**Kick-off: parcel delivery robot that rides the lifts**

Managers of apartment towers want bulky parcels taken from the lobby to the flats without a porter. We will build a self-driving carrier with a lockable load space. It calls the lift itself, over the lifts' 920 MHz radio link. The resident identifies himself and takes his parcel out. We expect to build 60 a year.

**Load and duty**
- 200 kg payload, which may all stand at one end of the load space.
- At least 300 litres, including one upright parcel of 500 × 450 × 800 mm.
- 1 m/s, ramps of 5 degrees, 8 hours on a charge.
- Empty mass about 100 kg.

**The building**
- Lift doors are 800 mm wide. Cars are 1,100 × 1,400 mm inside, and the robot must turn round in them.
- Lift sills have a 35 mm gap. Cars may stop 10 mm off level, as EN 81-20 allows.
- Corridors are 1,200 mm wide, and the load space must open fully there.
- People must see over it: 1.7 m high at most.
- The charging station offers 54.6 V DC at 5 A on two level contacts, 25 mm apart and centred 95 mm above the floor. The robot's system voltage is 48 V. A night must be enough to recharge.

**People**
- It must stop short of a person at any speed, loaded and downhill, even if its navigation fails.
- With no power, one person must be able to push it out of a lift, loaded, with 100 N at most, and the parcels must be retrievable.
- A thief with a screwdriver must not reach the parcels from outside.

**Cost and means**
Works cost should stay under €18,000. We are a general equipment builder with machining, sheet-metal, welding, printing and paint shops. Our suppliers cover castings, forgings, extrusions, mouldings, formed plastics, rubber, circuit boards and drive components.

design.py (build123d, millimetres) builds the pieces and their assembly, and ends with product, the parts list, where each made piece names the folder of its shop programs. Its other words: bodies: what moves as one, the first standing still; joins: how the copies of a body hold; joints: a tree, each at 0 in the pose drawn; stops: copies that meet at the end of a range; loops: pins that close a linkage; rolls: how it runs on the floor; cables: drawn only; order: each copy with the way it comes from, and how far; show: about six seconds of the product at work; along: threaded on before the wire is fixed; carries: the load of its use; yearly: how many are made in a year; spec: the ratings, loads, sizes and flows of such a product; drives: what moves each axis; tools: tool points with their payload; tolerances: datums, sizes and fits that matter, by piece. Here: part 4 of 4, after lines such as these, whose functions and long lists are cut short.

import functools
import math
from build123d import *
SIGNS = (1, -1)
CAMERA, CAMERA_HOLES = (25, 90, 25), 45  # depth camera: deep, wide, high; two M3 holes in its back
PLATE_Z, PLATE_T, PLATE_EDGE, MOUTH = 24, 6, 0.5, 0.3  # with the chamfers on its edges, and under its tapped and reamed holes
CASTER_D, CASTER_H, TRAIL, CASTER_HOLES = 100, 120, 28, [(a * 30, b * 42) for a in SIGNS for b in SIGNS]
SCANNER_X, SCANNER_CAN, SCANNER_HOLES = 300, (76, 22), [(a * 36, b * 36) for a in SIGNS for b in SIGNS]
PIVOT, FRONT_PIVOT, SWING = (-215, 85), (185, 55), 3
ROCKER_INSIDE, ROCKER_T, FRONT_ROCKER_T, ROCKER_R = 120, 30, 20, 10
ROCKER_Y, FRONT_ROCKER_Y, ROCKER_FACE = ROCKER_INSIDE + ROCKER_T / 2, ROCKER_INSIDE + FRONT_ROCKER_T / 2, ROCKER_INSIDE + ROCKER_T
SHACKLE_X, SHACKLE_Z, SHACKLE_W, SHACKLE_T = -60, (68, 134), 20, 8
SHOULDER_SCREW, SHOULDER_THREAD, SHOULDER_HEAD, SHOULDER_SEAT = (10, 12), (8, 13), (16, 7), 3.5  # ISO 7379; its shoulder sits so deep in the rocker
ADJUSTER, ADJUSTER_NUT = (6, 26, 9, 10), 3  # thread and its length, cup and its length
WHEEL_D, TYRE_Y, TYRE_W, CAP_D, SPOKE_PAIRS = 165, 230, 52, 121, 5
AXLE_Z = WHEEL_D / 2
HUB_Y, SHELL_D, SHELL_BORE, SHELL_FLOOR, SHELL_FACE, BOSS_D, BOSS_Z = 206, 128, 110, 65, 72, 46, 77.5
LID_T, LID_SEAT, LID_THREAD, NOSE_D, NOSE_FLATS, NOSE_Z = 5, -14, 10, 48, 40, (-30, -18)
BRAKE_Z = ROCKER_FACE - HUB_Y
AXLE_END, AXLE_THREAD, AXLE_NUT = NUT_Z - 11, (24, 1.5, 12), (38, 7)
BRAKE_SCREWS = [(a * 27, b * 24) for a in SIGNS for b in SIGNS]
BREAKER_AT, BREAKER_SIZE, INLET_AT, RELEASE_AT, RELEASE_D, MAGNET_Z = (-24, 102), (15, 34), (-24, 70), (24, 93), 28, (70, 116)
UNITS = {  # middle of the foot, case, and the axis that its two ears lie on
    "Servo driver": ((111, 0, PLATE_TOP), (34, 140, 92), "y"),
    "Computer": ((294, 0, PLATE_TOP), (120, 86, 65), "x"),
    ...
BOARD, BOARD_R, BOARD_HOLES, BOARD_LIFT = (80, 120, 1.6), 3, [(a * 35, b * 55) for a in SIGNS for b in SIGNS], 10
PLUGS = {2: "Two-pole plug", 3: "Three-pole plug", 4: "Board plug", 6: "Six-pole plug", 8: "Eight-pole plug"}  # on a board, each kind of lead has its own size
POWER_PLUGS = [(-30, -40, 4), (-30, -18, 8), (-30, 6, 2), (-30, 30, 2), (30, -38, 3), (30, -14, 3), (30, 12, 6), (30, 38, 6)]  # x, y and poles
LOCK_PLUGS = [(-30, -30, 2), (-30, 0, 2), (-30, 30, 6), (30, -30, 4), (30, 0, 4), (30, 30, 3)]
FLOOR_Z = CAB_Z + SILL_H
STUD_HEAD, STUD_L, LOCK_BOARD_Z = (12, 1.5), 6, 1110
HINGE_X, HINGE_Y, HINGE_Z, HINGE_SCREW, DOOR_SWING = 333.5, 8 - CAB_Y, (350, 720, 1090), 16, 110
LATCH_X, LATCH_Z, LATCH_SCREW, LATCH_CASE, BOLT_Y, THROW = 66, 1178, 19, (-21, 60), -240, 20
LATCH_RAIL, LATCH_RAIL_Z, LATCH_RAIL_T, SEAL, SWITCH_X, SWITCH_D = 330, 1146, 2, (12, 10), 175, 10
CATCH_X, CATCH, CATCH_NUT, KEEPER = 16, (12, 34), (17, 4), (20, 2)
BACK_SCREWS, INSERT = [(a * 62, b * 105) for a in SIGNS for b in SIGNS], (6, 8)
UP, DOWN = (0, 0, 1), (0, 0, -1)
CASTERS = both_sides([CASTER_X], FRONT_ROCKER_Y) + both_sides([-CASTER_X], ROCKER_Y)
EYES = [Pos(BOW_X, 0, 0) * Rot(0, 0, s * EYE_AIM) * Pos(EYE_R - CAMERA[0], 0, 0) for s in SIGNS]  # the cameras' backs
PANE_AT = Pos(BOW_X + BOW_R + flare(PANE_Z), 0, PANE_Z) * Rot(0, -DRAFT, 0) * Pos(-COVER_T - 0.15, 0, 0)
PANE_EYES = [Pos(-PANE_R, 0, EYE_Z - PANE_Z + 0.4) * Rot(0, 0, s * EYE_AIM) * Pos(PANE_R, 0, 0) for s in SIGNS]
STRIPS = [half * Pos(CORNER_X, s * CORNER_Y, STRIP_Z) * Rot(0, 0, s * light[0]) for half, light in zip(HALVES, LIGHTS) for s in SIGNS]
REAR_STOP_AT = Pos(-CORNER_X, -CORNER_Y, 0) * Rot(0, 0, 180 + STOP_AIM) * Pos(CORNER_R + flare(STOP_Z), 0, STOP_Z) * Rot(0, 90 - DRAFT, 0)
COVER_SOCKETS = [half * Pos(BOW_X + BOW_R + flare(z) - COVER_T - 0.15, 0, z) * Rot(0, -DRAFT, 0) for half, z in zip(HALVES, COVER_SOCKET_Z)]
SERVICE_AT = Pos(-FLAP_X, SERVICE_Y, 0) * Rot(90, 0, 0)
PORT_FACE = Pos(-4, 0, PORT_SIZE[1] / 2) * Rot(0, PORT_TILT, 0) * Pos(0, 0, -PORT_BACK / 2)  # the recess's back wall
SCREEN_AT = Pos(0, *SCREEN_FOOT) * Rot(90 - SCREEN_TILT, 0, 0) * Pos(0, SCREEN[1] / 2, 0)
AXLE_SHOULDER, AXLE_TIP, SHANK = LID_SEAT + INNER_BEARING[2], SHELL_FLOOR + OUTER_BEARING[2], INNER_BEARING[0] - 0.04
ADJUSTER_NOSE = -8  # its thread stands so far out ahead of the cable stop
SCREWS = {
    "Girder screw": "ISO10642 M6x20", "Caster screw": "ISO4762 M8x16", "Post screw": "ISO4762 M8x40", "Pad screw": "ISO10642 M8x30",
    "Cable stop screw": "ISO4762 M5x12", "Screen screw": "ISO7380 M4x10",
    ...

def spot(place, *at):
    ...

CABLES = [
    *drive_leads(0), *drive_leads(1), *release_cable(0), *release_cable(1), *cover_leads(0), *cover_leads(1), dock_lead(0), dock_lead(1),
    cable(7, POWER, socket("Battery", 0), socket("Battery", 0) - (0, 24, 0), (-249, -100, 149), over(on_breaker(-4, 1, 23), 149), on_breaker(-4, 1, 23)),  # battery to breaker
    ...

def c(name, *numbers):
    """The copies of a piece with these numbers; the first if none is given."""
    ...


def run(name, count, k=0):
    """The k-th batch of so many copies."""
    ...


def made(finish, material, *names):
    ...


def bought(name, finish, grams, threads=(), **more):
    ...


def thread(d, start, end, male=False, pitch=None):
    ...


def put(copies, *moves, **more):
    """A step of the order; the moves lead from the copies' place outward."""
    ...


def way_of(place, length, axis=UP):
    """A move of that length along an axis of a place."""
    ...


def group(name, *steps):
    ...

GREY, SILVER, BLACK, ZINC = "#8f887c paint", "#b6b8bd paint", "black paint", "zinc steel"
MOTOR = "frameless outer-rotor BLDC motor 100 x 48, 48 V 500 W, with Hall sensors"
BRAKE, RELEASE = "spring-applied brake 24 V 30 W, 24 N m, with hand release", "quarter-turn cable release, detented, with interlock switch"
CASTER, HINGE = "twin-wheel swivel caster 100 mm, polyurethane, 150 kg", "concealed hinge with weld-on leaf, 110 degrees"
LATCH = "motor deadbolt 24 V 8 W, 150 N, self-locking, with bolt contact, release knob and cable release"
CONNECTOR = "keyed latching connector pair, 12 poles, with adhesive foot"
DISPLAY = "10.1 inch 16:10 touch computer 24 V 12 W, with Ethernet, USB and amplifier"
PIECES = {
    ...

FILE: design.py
    **made("aluminium", "aluminium 6061-T6", "Bottom plate", "Inner girder", "Outer girder", "Rocker", "Front rocker", "Caster pad", "Wheel lid"),
    **made("#d2cbbb paint", "aluminium 6061-T6", "Pull", "Screen neck"),
    **made(BLACK, "aluminium 6061-T6", "Wheel shell"),
    **made(BLACK, "aluminium 5052-H32", "Deck", "Deck lid"),
    **made(ZINC, "steel DC01", "Battery tray", "Battery strap", "Camera bracket", "Service bracket", "Cable stop"),
    **made(BLACK, "steel DC01", "Pull clamp"),
    **made("black foam", "foam", "Battery pad", "Door seal"),
    **made("nickel", "brass C360", "Contact bar"),
    **made("green plastic", "FR4", "Power board", "Lock board"),
    **made(SILVER, "ABS", "Front cover", "Rear cover"),
    **made("black plastic", "ABS", "Cleat"),
    **made("black plastic", "ABS V0", "Contact block"),
    **made("#16171c plastic", "acrylic", "Front window", "Camera pane"),
    **made("#35c4ff plastic", "resin", "Left lens", "Right lens", "Tail lens"),
    **made(SILVER, "resin", "Service flap"),
    **made("#4a4a52 paint", "resin", "Camera bezel"),
    **made("#dcdee2 paint", "resin", "Hub cap"),
    **made("#cfc8b8 paint", "resin", "Screen housing", "Screen back", "Camera recess"),
    **made(GREY, "mild steel S235", "Floor rail", "Bearer", "Floor rib", "Hatch rib", "Door jamb", "Back upright", "Roof rail", "Cross rail"),
    **made(GREY, "steel DC01", "Cargo floor", "Sill end", "Roof", "Roof end", "Roof beam", "Front panel", "Rear panel", "Stiffener"),
    **made(GREY, "steel DC01", "Floor hatch", "Latch rail", "Door stop", "Front door", "Rear door", "Striker"),
    **made(GREY, "aluminium 5052-H32", "Back wall", "Wall rib", "Cable cover"),
    **{name: {"bought": size} for name, size in SCREWS.items()},
    "Dowel": {"bought": "ISO2338 6x16"}, "Cleat pin": {"bought": "ISO2338 6x16"},
    "Cover nut": {"bought": "DIN1587 M5"}, "Terminal washer": {"bought": "DIN137 M4"}, "Adjuster nut": {"bought": "ISO4035 M6"},
    "Deck nut": {"bought": "CLINCH M3"}, "Latch nut": {"bought": "CLINCH M4"}, "Bracket nut": {"bought": "CLINCH M4"},
    "Flap magnet": {"bought": "MAGNET 10x3"}, "Door magnet": {"bought": "MAGNET 6x3"},
    **{f"{seat} bearing {side} ring": {"bought": f"BEARING {size}-2RS C4", "finish": "steel", "material": "bearing steel 100Cr6"}
       for seat, size in (("Lid", 6005), ("Shell", 6003)) for side in ("inner", "outer")},
    "Bearing wave washer": bought("wave washer 17 x 22, free height 1.6, 100 N at 0.6", "steel", 1, material="spring steel", flexible=True),
    "Key": bought("parallel key DIN 6885 A 6x6x25", "steel", 7),
    "Axle nut": bought("slotted lock nut M24x1.5", ZINC, 30, [thread(AXLE_THREAD[0], (0, 0, 0), (0, 0, AXLE_NUT[1]), pitch=AXLE_THREAD[1])]),
    "Stator core": bought(MOTOR, "steel", 1480), "Stator winding": bought(MOTOR, "copper", 640),
    "Magnet ring": bought("magnet rotor ring 110 x 50, 30 poles", "steel", 580),
    "Encoder head": bought("magnetic encoder read head 5 V, 4096 counts, with hub", "green plastic", 14),
    "Encoder ring": bought("magnetic encoder ring 70 x 58 x 2", "black plastic", 11),
    "Brake body": bought(BRAKE, ZINC, 2100, [thread(5, (x, y, BRAKE_Z), (x, y, BRAKE_Z + 14)) for x, y in BRAKE_SCREWS]),
    "Brake disc": bought(BRAKE, "#5a4632 plastic", 80),
    "Brake release": bought(RELEASE, "black plastic", 60, [thread(RELEASE_D, (0, 0, 0), (0, 0, -30), True, 1)]), "Release knob": bought(RELEASE, "#e3b512 plastic", 10),
    "Brake release nut": bought("ring nut M28x1", "black plastic", 2, [thread(RELEASE_D, (0, 0, 0), (0, 0, 4), pitch=1)]),
    "Tyre": bought("solid tyre 165 x 52", "black rubber", 470, material="rubber NR"),
    "Buffer": bought("rubber buffer 20 x 10 with M6 stud", "black rubber", 10, [thread(6, (0, 0, 0), (0, 0, -PLATE_T), True)], material="rubber NR"),
    "Shackle screw": bought("shoulder screw ISO 7379 10 x 12, M8", "blackened steel", 22, [thread(SHOULDER_THREAD[0], (0, 0, 0), (0, 0, -SHOULDER_THREAD[1]), True)]),
    "Cable adjuster": bought("Bowden cable adjuster M6 x 26", ZINC, 8, [thread(ADJUSTER[0], (0, 0, ADJUSTER_NOSE + ADJUSTER[1]), (0, 0, ADJUSTER_NOSE), True)]),
    "Caster plate": bought(CASTER, ZINC, 380), "Caster fork": bought(CASTER, ZINC, 350), "Caster wheel": bought(CASTER, "dark grey plastic", 330),
    "Battery": bought("lithium-ion battery pack 48 V 30 Ah, 13 x 6 cells 21700, with fuse, protection board and thermistor", "#1b2740 plastic", 6800),
    "Servo driver": bought("two-axis servo driver 48 V, 15 A rated and 30 A peak an axis, with safe torque off, encoder outputs and 24 V logic input", BLACK, 450),
    "Computer": bought("fanless navigation computer 24 V 25 W", "dark grey paint", 900),
    "Contactor": bought("DC contactor 60 V 50 A, coil 24 V, with mirror contact", "black plastic", 190),
    "Precharge resistor": bought("aluminium-cased resistor 100 ohm", "aluminium", 30),
    "Converter": bought("DC-DC converter 48 V to 24 V 10 A, with input fuse", "aluminium", 300),
    "Safety relay": bought("programmable two-channel safety relay 24 V with speed and direction monitor for two axes, field-set outputs, and inputs for scanners, edges and reset", "#e3b512 plastic", 340),
    "Inertial unit": bought("inertial measuring unit 5 V", "#c0281e plastic", 45),
    "Radio": bought("radio module 5 V: WLAN, 4G and 920 MHz lift link, with antennas", "black plastic", 60),
    "Laser scanner": bought("safety laser scanner 24 V 4 W, 275 degrees, with field-set inputs and two OSSD outputs", "black plastic", 500, [thread(3, (x, y, 0), (x, y, 7)) for x, y in SCANNER_HOLES]),
    "Depth camera": bought("stereo depth camera USB 5 V 2 W", "black plastic", 72,
          [thread(3, (0, s * CAMERA_HOLES / 2, 0), (4, s * CAMERA_HOLES / 2, 0)) for s in SIGNS]),
    "Light strip": bought("blue LED strip 24 V 1.5 W, self-adhesive", "#35c4ff plastic", 4),
    "Safety edge": bought("pressure-sensitive safety edge 17 x 4, self-adhesive", "#1d2128 rubber", 95, material="rubber EPDM"),
    "Stop button": bought("emergency stop button 22 mm, two NC contacts", "#c0281e plastic", 35, [thread(22, (0, 0, 0), (0, 0, -28), True, 1)]),
    "Stop button nut": bought("ring nut M22x1", "black plastic", 2, [thread(22, (0, 0, 0), (0, 0, 4), pitch=1)]),
    "Reset button": bought("push button 22 mm, one NO contact", "#2a62b8 plastic", 25, [thread(22, (0, 0, 0), (0, 0, -28), True, 1)]),
    "Key cylinder": bought("key cylinder 22 mm with two release cables", "nickel", 70, [thread(22, (0, 0, 0), (0, 0, -32), True, 1)]),
    "Panel nut": bought("ring nut M22x1", "nickel", 7, [thread(22, (0, 0, 0), (0, 0, 4), pitch=1)]),
    "Dock lug": bought("ring cable lug M4, 1.5 mm2, bent", "tin", 1, material="copper"),
    "Cover socket": bought(CONNECTOR, "black plastic", 4), "Cover plug": bought(CONNECTOR, "black plastic", 4),
    "Neck socket": bought(CONNECTOR, "black plastic", 4), "Neck plug": bought(CONNECTOR, "black plastic", 4),
    "Main breaker": bought("snap-in rocker circuit breaker switch 65 V DC 25 A", "black plastic", 30),
    "Charging socket": bought("charging socket M16, 60 V 7 A, with plug-present pilot contact", "nickel", 18, [thread(16, (0, 0, 0), (0, 0, -16), True, 1)]),
    "Charging socket nut": bought("ring nut M16x1", "nickel", 4, [thread(16, (0, 0, 0), (0, 0, 4), pitch=1)]),
    "Cabinet socket": bought("keyed panel socket M20, 19 poles", "nickel", 28, [thread(20, (0, 0, 0), (0, 0, -16), True, 1)]),
    "Cabinet socket nut": bought("ring nut M20x1", "nickel", 6, [thread(20, (0, 0, 0), (0, 0, 4), pitch=1)]),
    "Harness plug": bought("keyed angle plug, 19 poles", "black plastic", 30),
    **{name: bought(f"Micro-Fit 3.0 header with plug, {poles} poles 5 A", "black plastic", 2) for poles, name in PLUGS.items()},
    "Spacer bolt": bought("hexagon spacer bolt M3x10", "brass", 2, [thread(3, (0, 0, 0), (0, 0, -5), True), thread(3, (0, 0, BOARD_LIFT), (0, 0, 2))]),
    "Weld boss": bought("tapped weld boss M3x10", "steel", 2, [thread(3, (0, 0, 0), (0, 0, -BOARD_LIFT))], material="mild steel S235"),
    "Weld stud": bought("projection weld screw M5x6", "steel", 3, [thread(5, (0, 0, STUD_HEAD[1]), (0, 0, STUD_HEAD[1] + STUD_L), True)], material="mild steel S235"),
    "Rivet nut": bought("flush rivet nut M5", ZINC, 2, [thread(5, (0, 0, 0), (0, 0, -11))], set=True),
    "Wall rivet": bought("large-flange pop rivet 4.8 x 10, steel", ZINC, 3, set=True),
    "Deck grommet": bought("cable grommet 26", "black rubber", 3, material="rubber EPDM"),
    "Roof grommet": bought("cable grommet 24", "black rubber", 2, material="rubber EPDM"),
    "Cable mount": bought("self-adhesive mount 20 x 20 with cable tie", "black plastic", 1),
    "Blanking plug": bought("snap-in blanking plug 16", "grey plastic", 1, material="HDPE"),
    "Hinge arm": bought(HINGE, "stainless steel", 75, material="stainless steel 304"),
    "Hinge leaf": bought(HINGE, "stainless steel", 53, material="stainless steel 304"),
    "Latch body": bought(LATCH, ZINC, 180), "Latch bolt": bought(LATCH, "stainless steel", 40),
    "Door switch": bought("reed switch M10x1, 24 V", "white plastic", 4, [thread(SWITCH_D, (0, 0, 0), (0, 0, -16), True, 1)]),
    "Door switch nut": bought("ring nut M10x1", "white plastic", 1, [thread(SWITCH_D, (0, 0, 0), (0, 0, 4), pitch=1)]),
    "Door catch": bought("adjustable magnetic catch M12x1, 30 N", "nickel", 22, [thread(CATCH[0], (0, 0, 0), (0, 0, CATCH[1]), True, 1)]),
    "Catch nut": bought("thin nut M12x1", "nickel", 4, [thread(CATCH[0], (0, 0, 0), (0, 0, CATCH_NUT[1]), pitch=1)]),
    "Keeper": bought("self-adhesive steel keeper disc 20 x 2", ZINC, 5),
    "Screen insert": bought("bond-in threaded insert M4, 6 x 8", "brass", 1, [thread(4, (0, 0, 0), (0, 0, INSERT[1]))]),
    "Screen glass": bought(DISPLAY, "#0c0e18 plastic", 45), "Screen panel": bought(DISPLAY, "#8fc0ff plastic", 420),
    "Card reader": bought("card and code reader 5 V", "#9aa3b8 plastic", 25), "Speaker": bought("speaker 44 mm, 4 ohm 3 W", "black plastic", 30),
}
BODIES, JOINTS, LOOPS, STOPS, DRIVES, JOINS, ORDER = {"frame": []}, [], [], [], [], [], []
ABOVE, BELOW, AHEAD, ASTERN, LEFTWARD, RIGHTWARD = (0, 0, 250), (0, 0, -150), (200, 0, 0), (-200, 0, 0), (0, 620, 0), (0, -200, 0)
LENSES = c("Left lens") + c("Right lens") + run("Tail lens", 2)


def join(how, a, others):
    JOINS.extend([a, b, how] for b in others)


def hinge(name, on, moves, at, axis, **more):
    JOINTS.append({"name": name, "type": "hinge", "on": on, "moves": moves, "at": list(at), "axis": list(axis), **more})


def caster(*numbers):
    return [f"Caster {part}-{n}" for n in numbers for part in ("plate", "fork", "wheel")]


# Drive modules: on each side a rocker carries the hub motor with its brake and a rear caster, and a front rocker carries a front caster. The
# frame stands on their four pivots, and the shackle ties them, so that every caster's load presses a drive wheel down. Nothing is sprung, and
# the frame can't pitch unless a caster lifts. With 200 kg behind either door, or between them, the drive wheels carry 900 to 1140 N, and the
# front casters stay down, also when it sets off up 5 degrees; empty, it takes a push of 160 N at the roof.
# Fully loaded, 5 degrees take 13.6 N m a wheel, and the brakes hold it there 2.2 times over. With a grip of 0.5 they stop it from 1 m/s in 0.34 m
# on the level and 1.12 m downhill at most, with all the load high and at the front: the rear casters then lift, and the body nods onto the buffers.
# A sill is crossed 8 degrees askew, one caster at a time: from rest, its 35 mm gap takes 16 N m and a grip of 0.47 at most. A 10 mm step is taken rolling, at 0.3 m/s.
for k, (side, s) in enumerate(zip(("left", "right"), SIGNS)):
    one = lambda *names: [f"{name}-{k + 1}" for name in names]
    axle, shell, cap, rocker, front_rocker, inner = one("Axle", "Wheel shell", "Wheel lid", "Rocker", "Front rocker", "Inner girder")
    out, inward, keys = (0, s * 200, 0), (0, -s * 200, 0), run("Key", 2, k)
    inner_dowels, inner_bushes, buffers = run("Dowel", 2, k), c("Bush", 1 + k, 5 + k), c("Buffer", 1 + k, 3 + k)
    front_dowels, rear_dowels, nuts = run("Dowel", 2, 6 + k), run("Dowel", 2, 8 + k), run("Adjuster nut", 2, k)
    outers = {1 + k: f"Bush-{7 + k}", 4 - k: f"Bush-{3 + k}"}  # the front and the rear girder, with the bush of each
    on_pad = lambda n: [f"Caster pad-{n}", f"Caster plate-{n}", *run("Pad screw", 2, n - 1), *run("Caster screw", 4, n - 1)]
    fit_pad = lambda n: [put(c("Caster pad", n), ABOVE), put(run("Pad screw", 2, n - 1), ABOVE), put(caster(n), BELOW), put(run("Caster screw", 4, n - 1), BELOW)]
    BODIES[f"{side} rocker"] = [
        *one("Rocker", "Pivot shaft", "Axle", "Axle sleeve", "Axle nut", "Stator core", "Stator winding", "Encoder head", "Lid bearing inner ring",
             "Shell bearing inner ring", "Bearing wave washer", "Brake body", "Shackle screw", "Cable stop", "Cable adjuster"),
        *keys, *rear_dowels, *nuts, *run("Brake screw", 4, k), *run("Cable stop screw", 2, k), *on_pad(3 + k)]
    BODIES[f"{side} front rocker"] = [*one("Front rocker", "Front shaft"), *c("Shackle screw", 3 + k), buffers[1], *front_dowels, *on_pad(1 + k)]
    BODIES[f"{side} shackle"] = one("Shackle")
    BODIES[f"{side} wheel"] = one("Wheel shell", "Wheel lid", "Magnet ring", "Encoder ring", "Lid bearing outer ring",
        "Shell bearing outer ring", "Tyre", "Hub cap", "Brake disc") + run("Lid screw", 6, k)
    hinge(f"{side} rocker", "frame", f"{side} rocker", (PIVOT[0], s * ROCKER_FACE, PIVOT[1]), (0, 1, 0), range=[-SWING, SWING], holds_by="load")
    hinge(f"{side} front rocker", "frame", f"{side} front rocker", (FRONT_PIVOT[0], s * ROCKER_FACE, FRONT_PIVOT[1]), (0, 1, 0))
    eyes = [[SHACKLE_X, s * (ROCKER_INSIDE - SHACKLE_T / 2), z] for z in SHACKLE_Z]
    hinge(f"{side} shackle", f"{side} rocker", f"{side} shackle", eyes[0], (0, 1, 0))
    LOOPS.append({"between": [f"{side} shackle", f"{side} front rocker"], "at": eyes[1], "axis": [0, 1, 0]})
    STOPS += [{"joint": f"{side} rocker", "at": a * SWING, "between": [rocker, buffer]} for a, buffer in zip(SIGNS, buffers)]
    hinge(f"{side} wheel", f"{side} rocker", f"{side} wheel", (0, s * (TYRE_Y + TYRE_W / 2), AXLE_Z), (0, 1, 0))
    DRIVES.append({"joint": f"{side} wheel", "by": one("Stator core", "Magnet ring"), "rated": 14, "peak": 40, "speed": 696, "brake": True})
    join("press", axle, one("Stator core"))
    join("glue", axle, one("Encoder head"))
    join("press", shell, one("Shell bearing outer ring"))
    join("glue", shell, one("Magnet ring", "Tyre", "Hub cap"))
    join("press", cap, one("Lid bearing outer ring"))
    join("glue", cap, one("Encoder ring"))
    join("press", rocker, one("Pivot shaft") + rear_dowels)
    join("press", front_rocker, one("Front shaft") + front_dowels)
    join("press", inner, inner_bushes + inner_dowels)
    for n, bush in outers.items():
        outer, dowels = f"Outer girder-{n}", run("Dowel", 2, n + 1)
        join("press", outer, [bush] + dowels)
        ORDER.append(group(f"outer girder {n}", put([outer]), put([bush], inward), put(dowels, BELOW), put(c("Post", n), ABOVE), put(c("Post screw", n), BELOW)))
    ORDER += [
        group(f"{side} rotor", put([shell]), put(one("Shell bearing inner ring", "Shell bearing outer ring"), inward),
              put(one("Magnet ring"), inward), put(one("Tyre"), out), put(one("Hub cap"), out)),
        group(f"{side} lid", put([cap]), put(one("Lid bearing inner ring", "Lid bearing outer ring"), out), put(one("Encoder ring"), out)),
        group(f"{side} motor", put([axle]), put(one("Encoder head"), out), put(keys[:1], ABOVE), put(one("Stator core", "Stator winding"), out),
              put(one("Bearing wave washer"), out), put([f"@{side} rotor"], out), put([f"@{side} lid"], inward), put(run("Lid screw", 6, k), inward),
              put(one("Axle sleeve"), inward), put(keys[1:], ABOVE)),
        group(f"{side} inner girder", put([inner]), put(inner_bushes, out), put(inner_dowels, BELOW)),
        group(f"{side} front rocker", put([front_rocker]), put(one("Front shaft"), out), put(buffers[1:], BELOW), put(front_dowels, ABOVE), *fit_pad(1 + k)),
        group(f"{side} adjuster", put(one("Cable adjuster")), put(nuts[:1], AHEAD)),
        group(f"{side} drive", put([rocker]), put(one("Pivot shaft"), out), put(rear_dowels, ABOVE), *fit_pad(3 + k),
              put(one("Cable stop"), ABOVE), put(run("Cable stop screw", 2, k), ABOVE), put([f"@{side} adjuster"], (-40, 0, 0), ABOVE), put(nuts[1:], AHEAD),
              put(one("Brake body", "Brake disc"), out), put(run("Brake screw", 4, k), inward), put([f"@{side} motor"], out), put(one("Axle nut"), inward),
              put(one("Shackle"), inward), put(one("Shackle screw"), inward), put([f"@{side} front rocker"], ABOVE), put(c("Shackle screw", 3 + k), inward),
              put([f"@{side} inner girder"], inward), put([f"@outer girder {n}" for n in outers], out)),
    ]

for k, ((x, y), on) in enumerate(zip(CASTERS, ("left front rocker", "right front rocker", "left rocker", "right rocker")), 1):
    BODIES[f"caster fork {k}"], BODIES[f"caster wheel {k}"] = c("Caster fork", k), c("Caster wheel", k)
    hinge(f"caster swivel {k}", on, f"caster fork {k}", (x, y, CASTER_H - 12), UP)
    hinge(f"caster wheel {k}", f"caster fork {k}", f"caster wheel {k}", (x - TRAIL, y, CASTER_D / 2), (0, 1, 0))

# A quarter turn of the knob behind the service flap frees both brakes without power; the loaded robot is then pushed with about 60 N.
BODIES["release knob"] = c("Release knob")
hinge("brake release", "frame", "release knob", spot(SERVICE_AT, *RELEASE_AT, 0), (0, -1, 0), holds_by=c("Brake release") + c("Release knob"))

# Doors: pulled open by hand, with 20 N at most, once the motor has drawn its bolt. Pushed to, a door is held shut for the bolt by its magnetic
# catch, which is set to touch the keeper: 30 N give 9.5 N m about the hinges, against 3 to 7 N m from the two seals.
for k, (end, s) in enumerate(zip(("front", "rear"), SIGNS)):
    one = lambda *names: [f"{name}-{k + 1}" for name in names]
    leaf, leaves, arms = f"{end.title()} door-1", run("Hinge leaf", 3, k), run("Hinge arm", 3, k)
    BODIES[f"{end} door"] = [leaf, *one("Stiffener", "Striker", "Pull", "Pull clamp", "Door magnet", "Keeper"), *run("Pull screw", 2, k), *leaves]
    BODIES[f"{end} bolt"] = one("Latch bolt")
    JOINTS.append({"name": f"{end} latch", "type": "slide", "on": "frame", "moves": f"{end} bolt",
        "at": [s * LATCH_X, BOLT_Y, LATCH_Z], "axis": [s, 0, 0], "range": [0, THROW]})
    hinge(f"{end} door", "frame", f"{end} door", (s * HINGE_X, HINGE_Y, HINGE_Z[1]), (0, 0, s),
        range=[0, DOOR_SWING], after={f"{end} latch": THROW}, holds_by="hand")
    STOPS += [{"joint": f"{end} door", "at": DOOR_SWING, "between": [leaves[1], arms[1]]}]
    STOPS += [{"joint": f"{end} latch", "at": at, "between": one("Latch bolt", "Latch body")} for at in (0, THROW)]
    DRIVES.append({"joint": f"{end} latch", "by": one("Latch body", "Latch bolt"), "rated": 150, "peak": 200, "speed": 25})
    join("weld", leaf, one("Stiffener", "Striker"))  # spot welds
    join("weld", f"Stiffener-{k + 1}", leaves)  # spot welds, through foot and skin
    join("glue", leaf, one("Door magnet", "Keeper"))
    ORDER.append(group(
        f"{end} door", put([leaf]), put(one("Stiffener", "Striker"), (0, 80, 0)), put(leaves + arms, (0, 80, 0)), put(one("Door magnet", "Keeper"), (0, 80, 0)),
        put(one("Pull"), (0, -40, 0)), put(one("Pull clamp"), (0, 80, 0)), put(run("Pull screw", 2, k), (0, 80, 0))))

# Cabinet body: TIG stitch welds on the frame. Sill end and roof end are spot-welded onto each end panel, which they lap by 22 and 39. The panel slides
# over the uprights, laps them by 21, and is stitch-welded from inside to them and to the floor. The roof lies on its top edge, and is seam-welded to the roof ends.
for n in (1, 2):
    join("weld", f"Floor rail-{n}", run("Bearer", 2) + run("Floor rib", 2))
    join("weld", f"Hatch rib-{n}", run("Floor rib", 2) + c("Cargo floor"))
    join("weld", f"Roof rail-{n}", run("Cross rail", 2) + run(("Door jamb", "Back upright")[n - 1], 2) + c("Roof beam"))
    join("weld", ("Front panel-1", "Rear panel-1")[n - 1], c("Door jamb", n) + c("Back upright", n) + c("Cargo floor") + c("Sill end", n) + c("Roof end", n))
join("weld", "Cargo floor-1", run("Bearer", 2) + run("Floor rail", 2) + run("Floor rib", 2) + run("Sill end", 2))
join("weld", "Cargo floor-1", run("Door jamb", 2) + run("Back upright", 2) + c("Door stop"))
join("weld", "Roof-1", run("Roof end", 2) + run("Roof rail", 2))
join("weld", "Latch rail-1", c("Roof rail") + run("Door jamb", 2))
join("weld", "Front panel-1", run("Weld stud", 6) + run("Weld boss", 4))
join("weld", "Back wall-1", run("Wall rib", 2))
for n in (1, 2):
    join("stake", f"Door jamb-{n}", run("Rivet nut", 6, n - 1))  # set by pulling, which bulges the sleeve
    join("stake", f"Back upright-{n}", run("Wall rivet", 4, n - 1))
    cover = ("Front cover-1", "Rear cover-1")[n - 1]
    join("glue", cover, run("Cleat", 2, n - 1) + LENSES[2 * n - 2:2 * n] + c("Safety edge", n) + c("Cover socket", n))
    join("press", f"Camera bracket-{n}", run("Bracket nut", 2, n - 1))
for n in range(1, 5):
    join("glue", LENSES[n - 1], c("Light strip", n))
join("press", "Bottom plate-1", run("Cleat pin", 4))
join("press", "Latch rail-1", run("Latch nut", 4))
join("glue", "Front panel-1", run("Cable mount", 4))
join("glue", "Latch rail-1", run("Cable mount", 4, 1))
join("press", "Roof beam-1", c("Roof grommet"))
join("snap", "Cargo floor-1", run("Blanking plug", 4))
join("press", "Cabinet socket-1", c("Harness plug"))  # a push-pull lock holds it
join("press", "Service bracket-1", c("Main breaker"))  # its own spring clips hold it
join("press", "Deck-1", run("Deck nut", 8))
join("glue", "Door seal-1", c("Door stop"))
join("glue", "Door seal-2", c("Latch rail"))
join("glue", "Battery tray-1", run("Battery pad", 2))
join("glue", "Camera recess-1", c("Front panel") + c("Camera pane"))
join("glue", "Front window-1", c("Front cover") + run("Camera bezel", 2))
join("glue", "Service flap-1", run("Flap magnet", 2))
join("magnet", "Service bracket-1", run("Flap magnet", 2))
join("glue", "Screen housing-1", c("Screen glass") + c("Card reader") + run("Screen insert", 4))
join("glue", "Screen back-1", c("Speaker") + c("Radio"))
join("glue", "Roof beam-1", c("Neck socket"))
BOARD_POLES = [poles for _, _, poles in POWER_PLUGS + LOCK_PLUGS]
BOARD_PLUGS = [f"{PLUGS[poles]}-{BOARD_POLES[:n].count(poles)}" for n, poles in enumerate(BOARD_POLES, 1)]
ON_POWER_BOARD, ON_LOCK_BOARD = BOARD_PLUGS[:len(POWER_PLUGS)], BOARD_PLUGS[len(POWER_PLUGS):]
join("solder", "Power board-1", ON_POWER_BOARD)  # only the header is soldered, and its plug latches in
join("solder", "Lock board-1", ON_LOCK_BOARD)

for k, s in enumerate(SIGNS):
    end = ("front", "rear")[k]
    lights = [(LENSES[n], f"Light strip-{n + 1}", way_of(STRIPS[n], -120, (1, 0, 0))) for n in (2 * k, 2 * k + 1)]
    fittings = [put(c("Front window"), (-100, 0, 0), BELOW), put(run("Camera bezel", 2)[:1], way_of(PANE_AT * PANE_EYES[0], 60, (1, 0, 0))),
        put(run("Camera bezel", 2)[1:], way_of(PANE_AT * PANE_EYES[1], 60, (1, 0, 0)))]
    if k:
        fittings = [put(c("Stop button"), way_of(REAR_STOP_AT, 80)), put(c("Stop button nut"), way_of(REAR_STOP_AT, -80), BELOW)]
    ORDER.append(group(
        f"{end} cover", put(c(f"{end.title()} cover")), put(run("Cleat", 2, k), BELOW),
        *(put([copy], way, ABOVE) for lens_, strip, way in lights for copy in (lens_, strip)), *fittings, put(c("Safety edge", k + 1), (s * 350, 0, 0)),
        put(c("Cover socket", k + 1) + c("Cover plug", k + 1), way_of(COVER_SOCKETS[k], -450, (1, 0, 0)))))
    ORDER.append(group(f"camera {k + 1}", put(c("Camera bracket", k + 1)), put(run("Bracket nut", 2, k), BELOW), put(c("Depth camera", k + 1), way_of(EYES[k], 60, (1, 0, 0))),
        put(run("Camera screw", 2, k), way_of(EYES[k], -100, (1, 0, 0)))))
ORDER += [
    group("dock contacts", put(c("Contact block")), put(run("Contact bar", 2), ASTERN), put(run("Bar screw", 4), AHEAD),
          *(put(run(name, 2), AHEAD) for name in ("Dock lug", "Terminal washer", "Terminal screw"))),
    group("power board", put(c("Power board")), put(ON_POWER_BOARD, ABOVE)),
    group("lock board", put(c("Lock board")), put(ON_LOCK_BOARD, ASTERN)),
    group("deck", put(c("Deck")), put(run("Deck nut", 8), BELOW), put(c("Deck grommet") + run("Stay", 2) + run("Laser scanner", 2), ABOVE),
          put(run("Stay screw", 2) + run("Scanner screw", 8), BELOW), put(["@camera 1", "@camera 2"], BELOW), put(run("Sensor screw", 4), ABOVE)),
    group("flap", put(c("Service flap")), put(run("Flap magnet", 2), (0, 60, 0))),
    group("upper camera", put(c("Camera recess")), put(c("Camera pane"), way_of(PORT_FACE, 80, (1, 0, 0))), put(c("Depth camera", 3), (0, 120, 0)),
          put(run("Recess screw", 2), way_of(PORT_FACE, -60, (1, 0, 0)))),
    group("display", put(c("Screen housing")), put(run("Screen insert", 4), way_of(SCREEN_AT, -40)),
          put(c("Card reader"), way_of(SCREEN_AT, 15, (0, 1, 0)), way_of(SCREEN_AT, 100)), put(c("Screen glass") + c("Screen panel"), way_of(SCREEN_AT, 100))),
    group("screen", put(c("Screen neck")), put(c("Screen back"), way_of(SCREEN_AT, 100)), put(run("Neck screw", 4) + c("Speaker") + c("Radio"), way_of(SCREEN_AT, 100)),
          put(["@display"], way_of(SCREEN_AT, 100)), put(run("Screen screw", 4), way_of(SCREEN_AT, -40))),
    group("front panel", put(c("Front panel")), put(run("Weld stud", 6) + run("Weld boss", 4), ASTERN), put(c("Sill end") + c("Roof end"), AHEAD)),
    group("rear panel", put(c("Rear panel")), put(c("Sill end", 2) + c("Roof end", 2), ASTERN)),
    group("back wall", put(c("Back wall")), put(run("Wall rib", 2), RIGHTWARD)),
    *(group(f"catch {n}", put(c("Door catch", n)), put(c("Catch nut", n), (0, 40, 0))) for n in (1, 2)),
    group("latch rail", put(c("Latch rail")), put(run("Latch nut", 4), RIGHTWARD)),
    group("cabinet", put(run("Floor rail", 2)), put(run("Floor rib", 2) + run("Bearer", 2), ABOVE), put(run("Hatch rib", 2), ABOVE), put(c("Cargo floor"), ABOVE),
          put(c("Door stop") + run("Door jamb", 2), ABOVE), put(["@latch rail"], LEFTWARD), put(run("Back upright", 2), ABOVE), put(run("Roof rail", 2), ABOVE),
          put(run("Cross rail", 2) + c("Roof beam"), ABOVE), put(["@front panel"], AHEAD), put(["@rear panel"], ASTERN), put(c("Roof"), ABOVE),
          *(put(run("Rivet nut", 6, k), (0, 60, 0), (-s * 60, 0, 0), LEFTWARD) for k, s in enumerate(SIGNS)),
          put(run("Door seal", 2), RIGHTWARD), put(run("Door switch", 2), LEFTWARD),
          put(run("Door switch nut", 2), RIGHTWARD), put(["@catch 1", "@catch 2"], LEFTWARD), put(run("Catch nut", 2, 1), RIGHTWARD),
          put(c("Roof grommet"), BELOW, LEFTWARD), put(c("Neck socket") + c("Neck plug"), BELOW, LEFTWARD),
          put(c("Stop button", 2) + c("Reset button") + c("Key cylinder"), ASTERN), put(c("Stop button nut", 2) + run("Panel nut", 2), AHEAD, LEFTWARD),
          put(c("Stop button", 3), ABOVE), put(c("Stop button nut", 3), BELOW, LEFTWARD),
          put(run("Cable mount", 4), ASTERN, LEFTWARD), put(run("Cable mount", 4, 1), (0, 60, 0), (0, 0, -60), LEFTWARD),
          put(c("Cabinet socket"), BELOW), put(c("Cabinet socket nut"), (0, 0, 60), ASTERN, LEFTWARD),
          put(["@upper camera", "@lock board"], ASTERN, LEFTWARD), put(run("Board screw", 4, 1), ASTERN, LEFTWARD),
          put(c("Cable cover"), ASTERN, LEFTWARD), put(run("Cover nut", 6), ASTERN, LEFTWARD),
          put(["@screen"], (0, 0, 60)), put(run("Neck bolt", 4), BELOW, LEFTWARD)),
    put(c("Bottom plate")),
    put(run("Cleat pin", 4) + run("Buffer", 2), ABOVE), put(["@left drive", "@right drive"], ABOVE), put(run("Girder screw", 22), BELOW),
    put(["Service bracket-1", "@dock contacts"], ABOVE), put(run("Service screw", 2) + run("Block screw", 2), ABOVE),
    put(c("Charging socket") + c("Brake release") + c("Release knob"), RIGHTWARD), put(c("Charging socket nut") + c("Brake release nut"), (0, 32, 0), ABOVE),
    put(c("Main breaker"), RIGHTWARD),
    put(run("Spacer bolt", 4) + [f"{name}-1" for name in UNITS], ABOVE), put(["@power board"], ABOVE),
    put(run("Board screw", 4) + run("Unit screw", 14), ABOVE),
    put(c("Battery tray"), ABOVE), put(run("Tray screw", 2) + run("Battery pad", 2), ABOVE),
    put(["@deck"], ABOVE), put(c("Deck screw", *range(9, 21)), ABOVE),
    put(c("Battery"), ABOVE), put(run("Battery strap", 2), ABOVE), put(run("Strap screw", 4), ABOVE), put(c("Deck lid"), ABOVE), put(run("Deck screw", 8), ABOVE),
    put(["@front cover"], (420, 0, 0)), put(["@rear cover"], (-420, 0, 0)), put(run("Rim screw", 8), ABOVE), put(["@flap"], RIGHTWARD),
    put(["@cabinet"], ABOVE), put(run("Cabinet screw", 4), (0, 0, 100), LEFTWARD),
    put(run("Blanking plug", 4) + c("Floor hatch"), (0, 0, 100), LEFTWARD), put(run("Hatch screw", 4), (0, 0, 100), LEFTWARD),
    put(c("Harness plug"), (0, 0, -22), AHEAD),
]
for k, (end, s) in enumerate(zip(("front", "rear"), SIGNS)):
    ORDER += [put([f"@{end} door"], (-s * 40, 0, 0), RIGHTWARD, turn={"at": [s * HINGE_X, HINGE_Y, 0], "axis": [0, 0, s], "angle": 90}),
              put(run("Hinge screw", 6, k), (0, 100, 0), (-s * 60, 0, 0), LEFTWARD),
              put(c("Latch body", k + 1) + c("Latch bolt", k + 1), (s * THROW, 0, 0), LEFTWARD), put(run("Latch screw", 2, k), LEFTWARD)]
ORDER += [put(["@back wall"], LEFTWARD), put(run("Wall rivet", 8), LEFTWARD)]

PAYLOAD = 200

product = {
    "name": "Elevator-riding parcel delivery robot",
    "yearly": 60,
    "pieces": PIECES, "bodies": BODIES, "joins": JOINS, "joints": JOINTS, "loops": LOOPS, "stops": STOPS, "drives": DRIVES,
    "cables": CABLES, "order": ORDER,
    "rolls": {"along": [1, 0, 0], "wheels": [["left wheel", "Tyre-1"], ["right wheel", "Tyre-2"],
          *([f"caster wheel {k}", f"Caster wheel-{k}"] for k in range(1, 5))]},
    "tools": [{"on": "Cargo floor-1", "at": [0, 0, FLOOR_Z], "payload_kg": PAYLOAD}],
    "carries": [{"on": ["Cargo floor-1", "Floor hatch-1"], "newtons": PAYLOAD * 9.81}],
    "tolerances": {  # the wheel bearings' seats are drawn at the middle of R6
        "Wheel lid": {"features": [{"at": [0, 0, (LID_SEAT + AXLE_SHOULDER) / 2], "size": "JS6", "ra": 0.8}]},
        "Wheel shell": {"features": [{"at": [0, 0, (SHELL_FLOOR + AXLE_TIP) / 2], "size": "JS6", "ra": 0.8}]},
    },
    "show": [
        {"light": True, "seconds": 0.3},
        {"move": {"roll": 600}, "seconds": 1.2},
        {"move": {"front latch": THROW, "rear latch": THROW}, "seconds": 0.8},
        {"move": {"front door": DOOR_SWING, "rear door": DOOR_SWING}, "seconds": 1.1},
        {"move": {"front door": 0, "rear door": 0}, "seconds": 1},
        {"move": {"front latch": 0, "rear latch": 0}, "seconds": 0.8},
        {"move": {f"caster swivel {k}": 180 for k in range(1, 5)}, "seconds": 0.4},
        {"move": {"roll": 300}, "seconds": 1},
    ],
    "spec": {"grams": 100000, "volts": 48, "run_hours": 8},
}
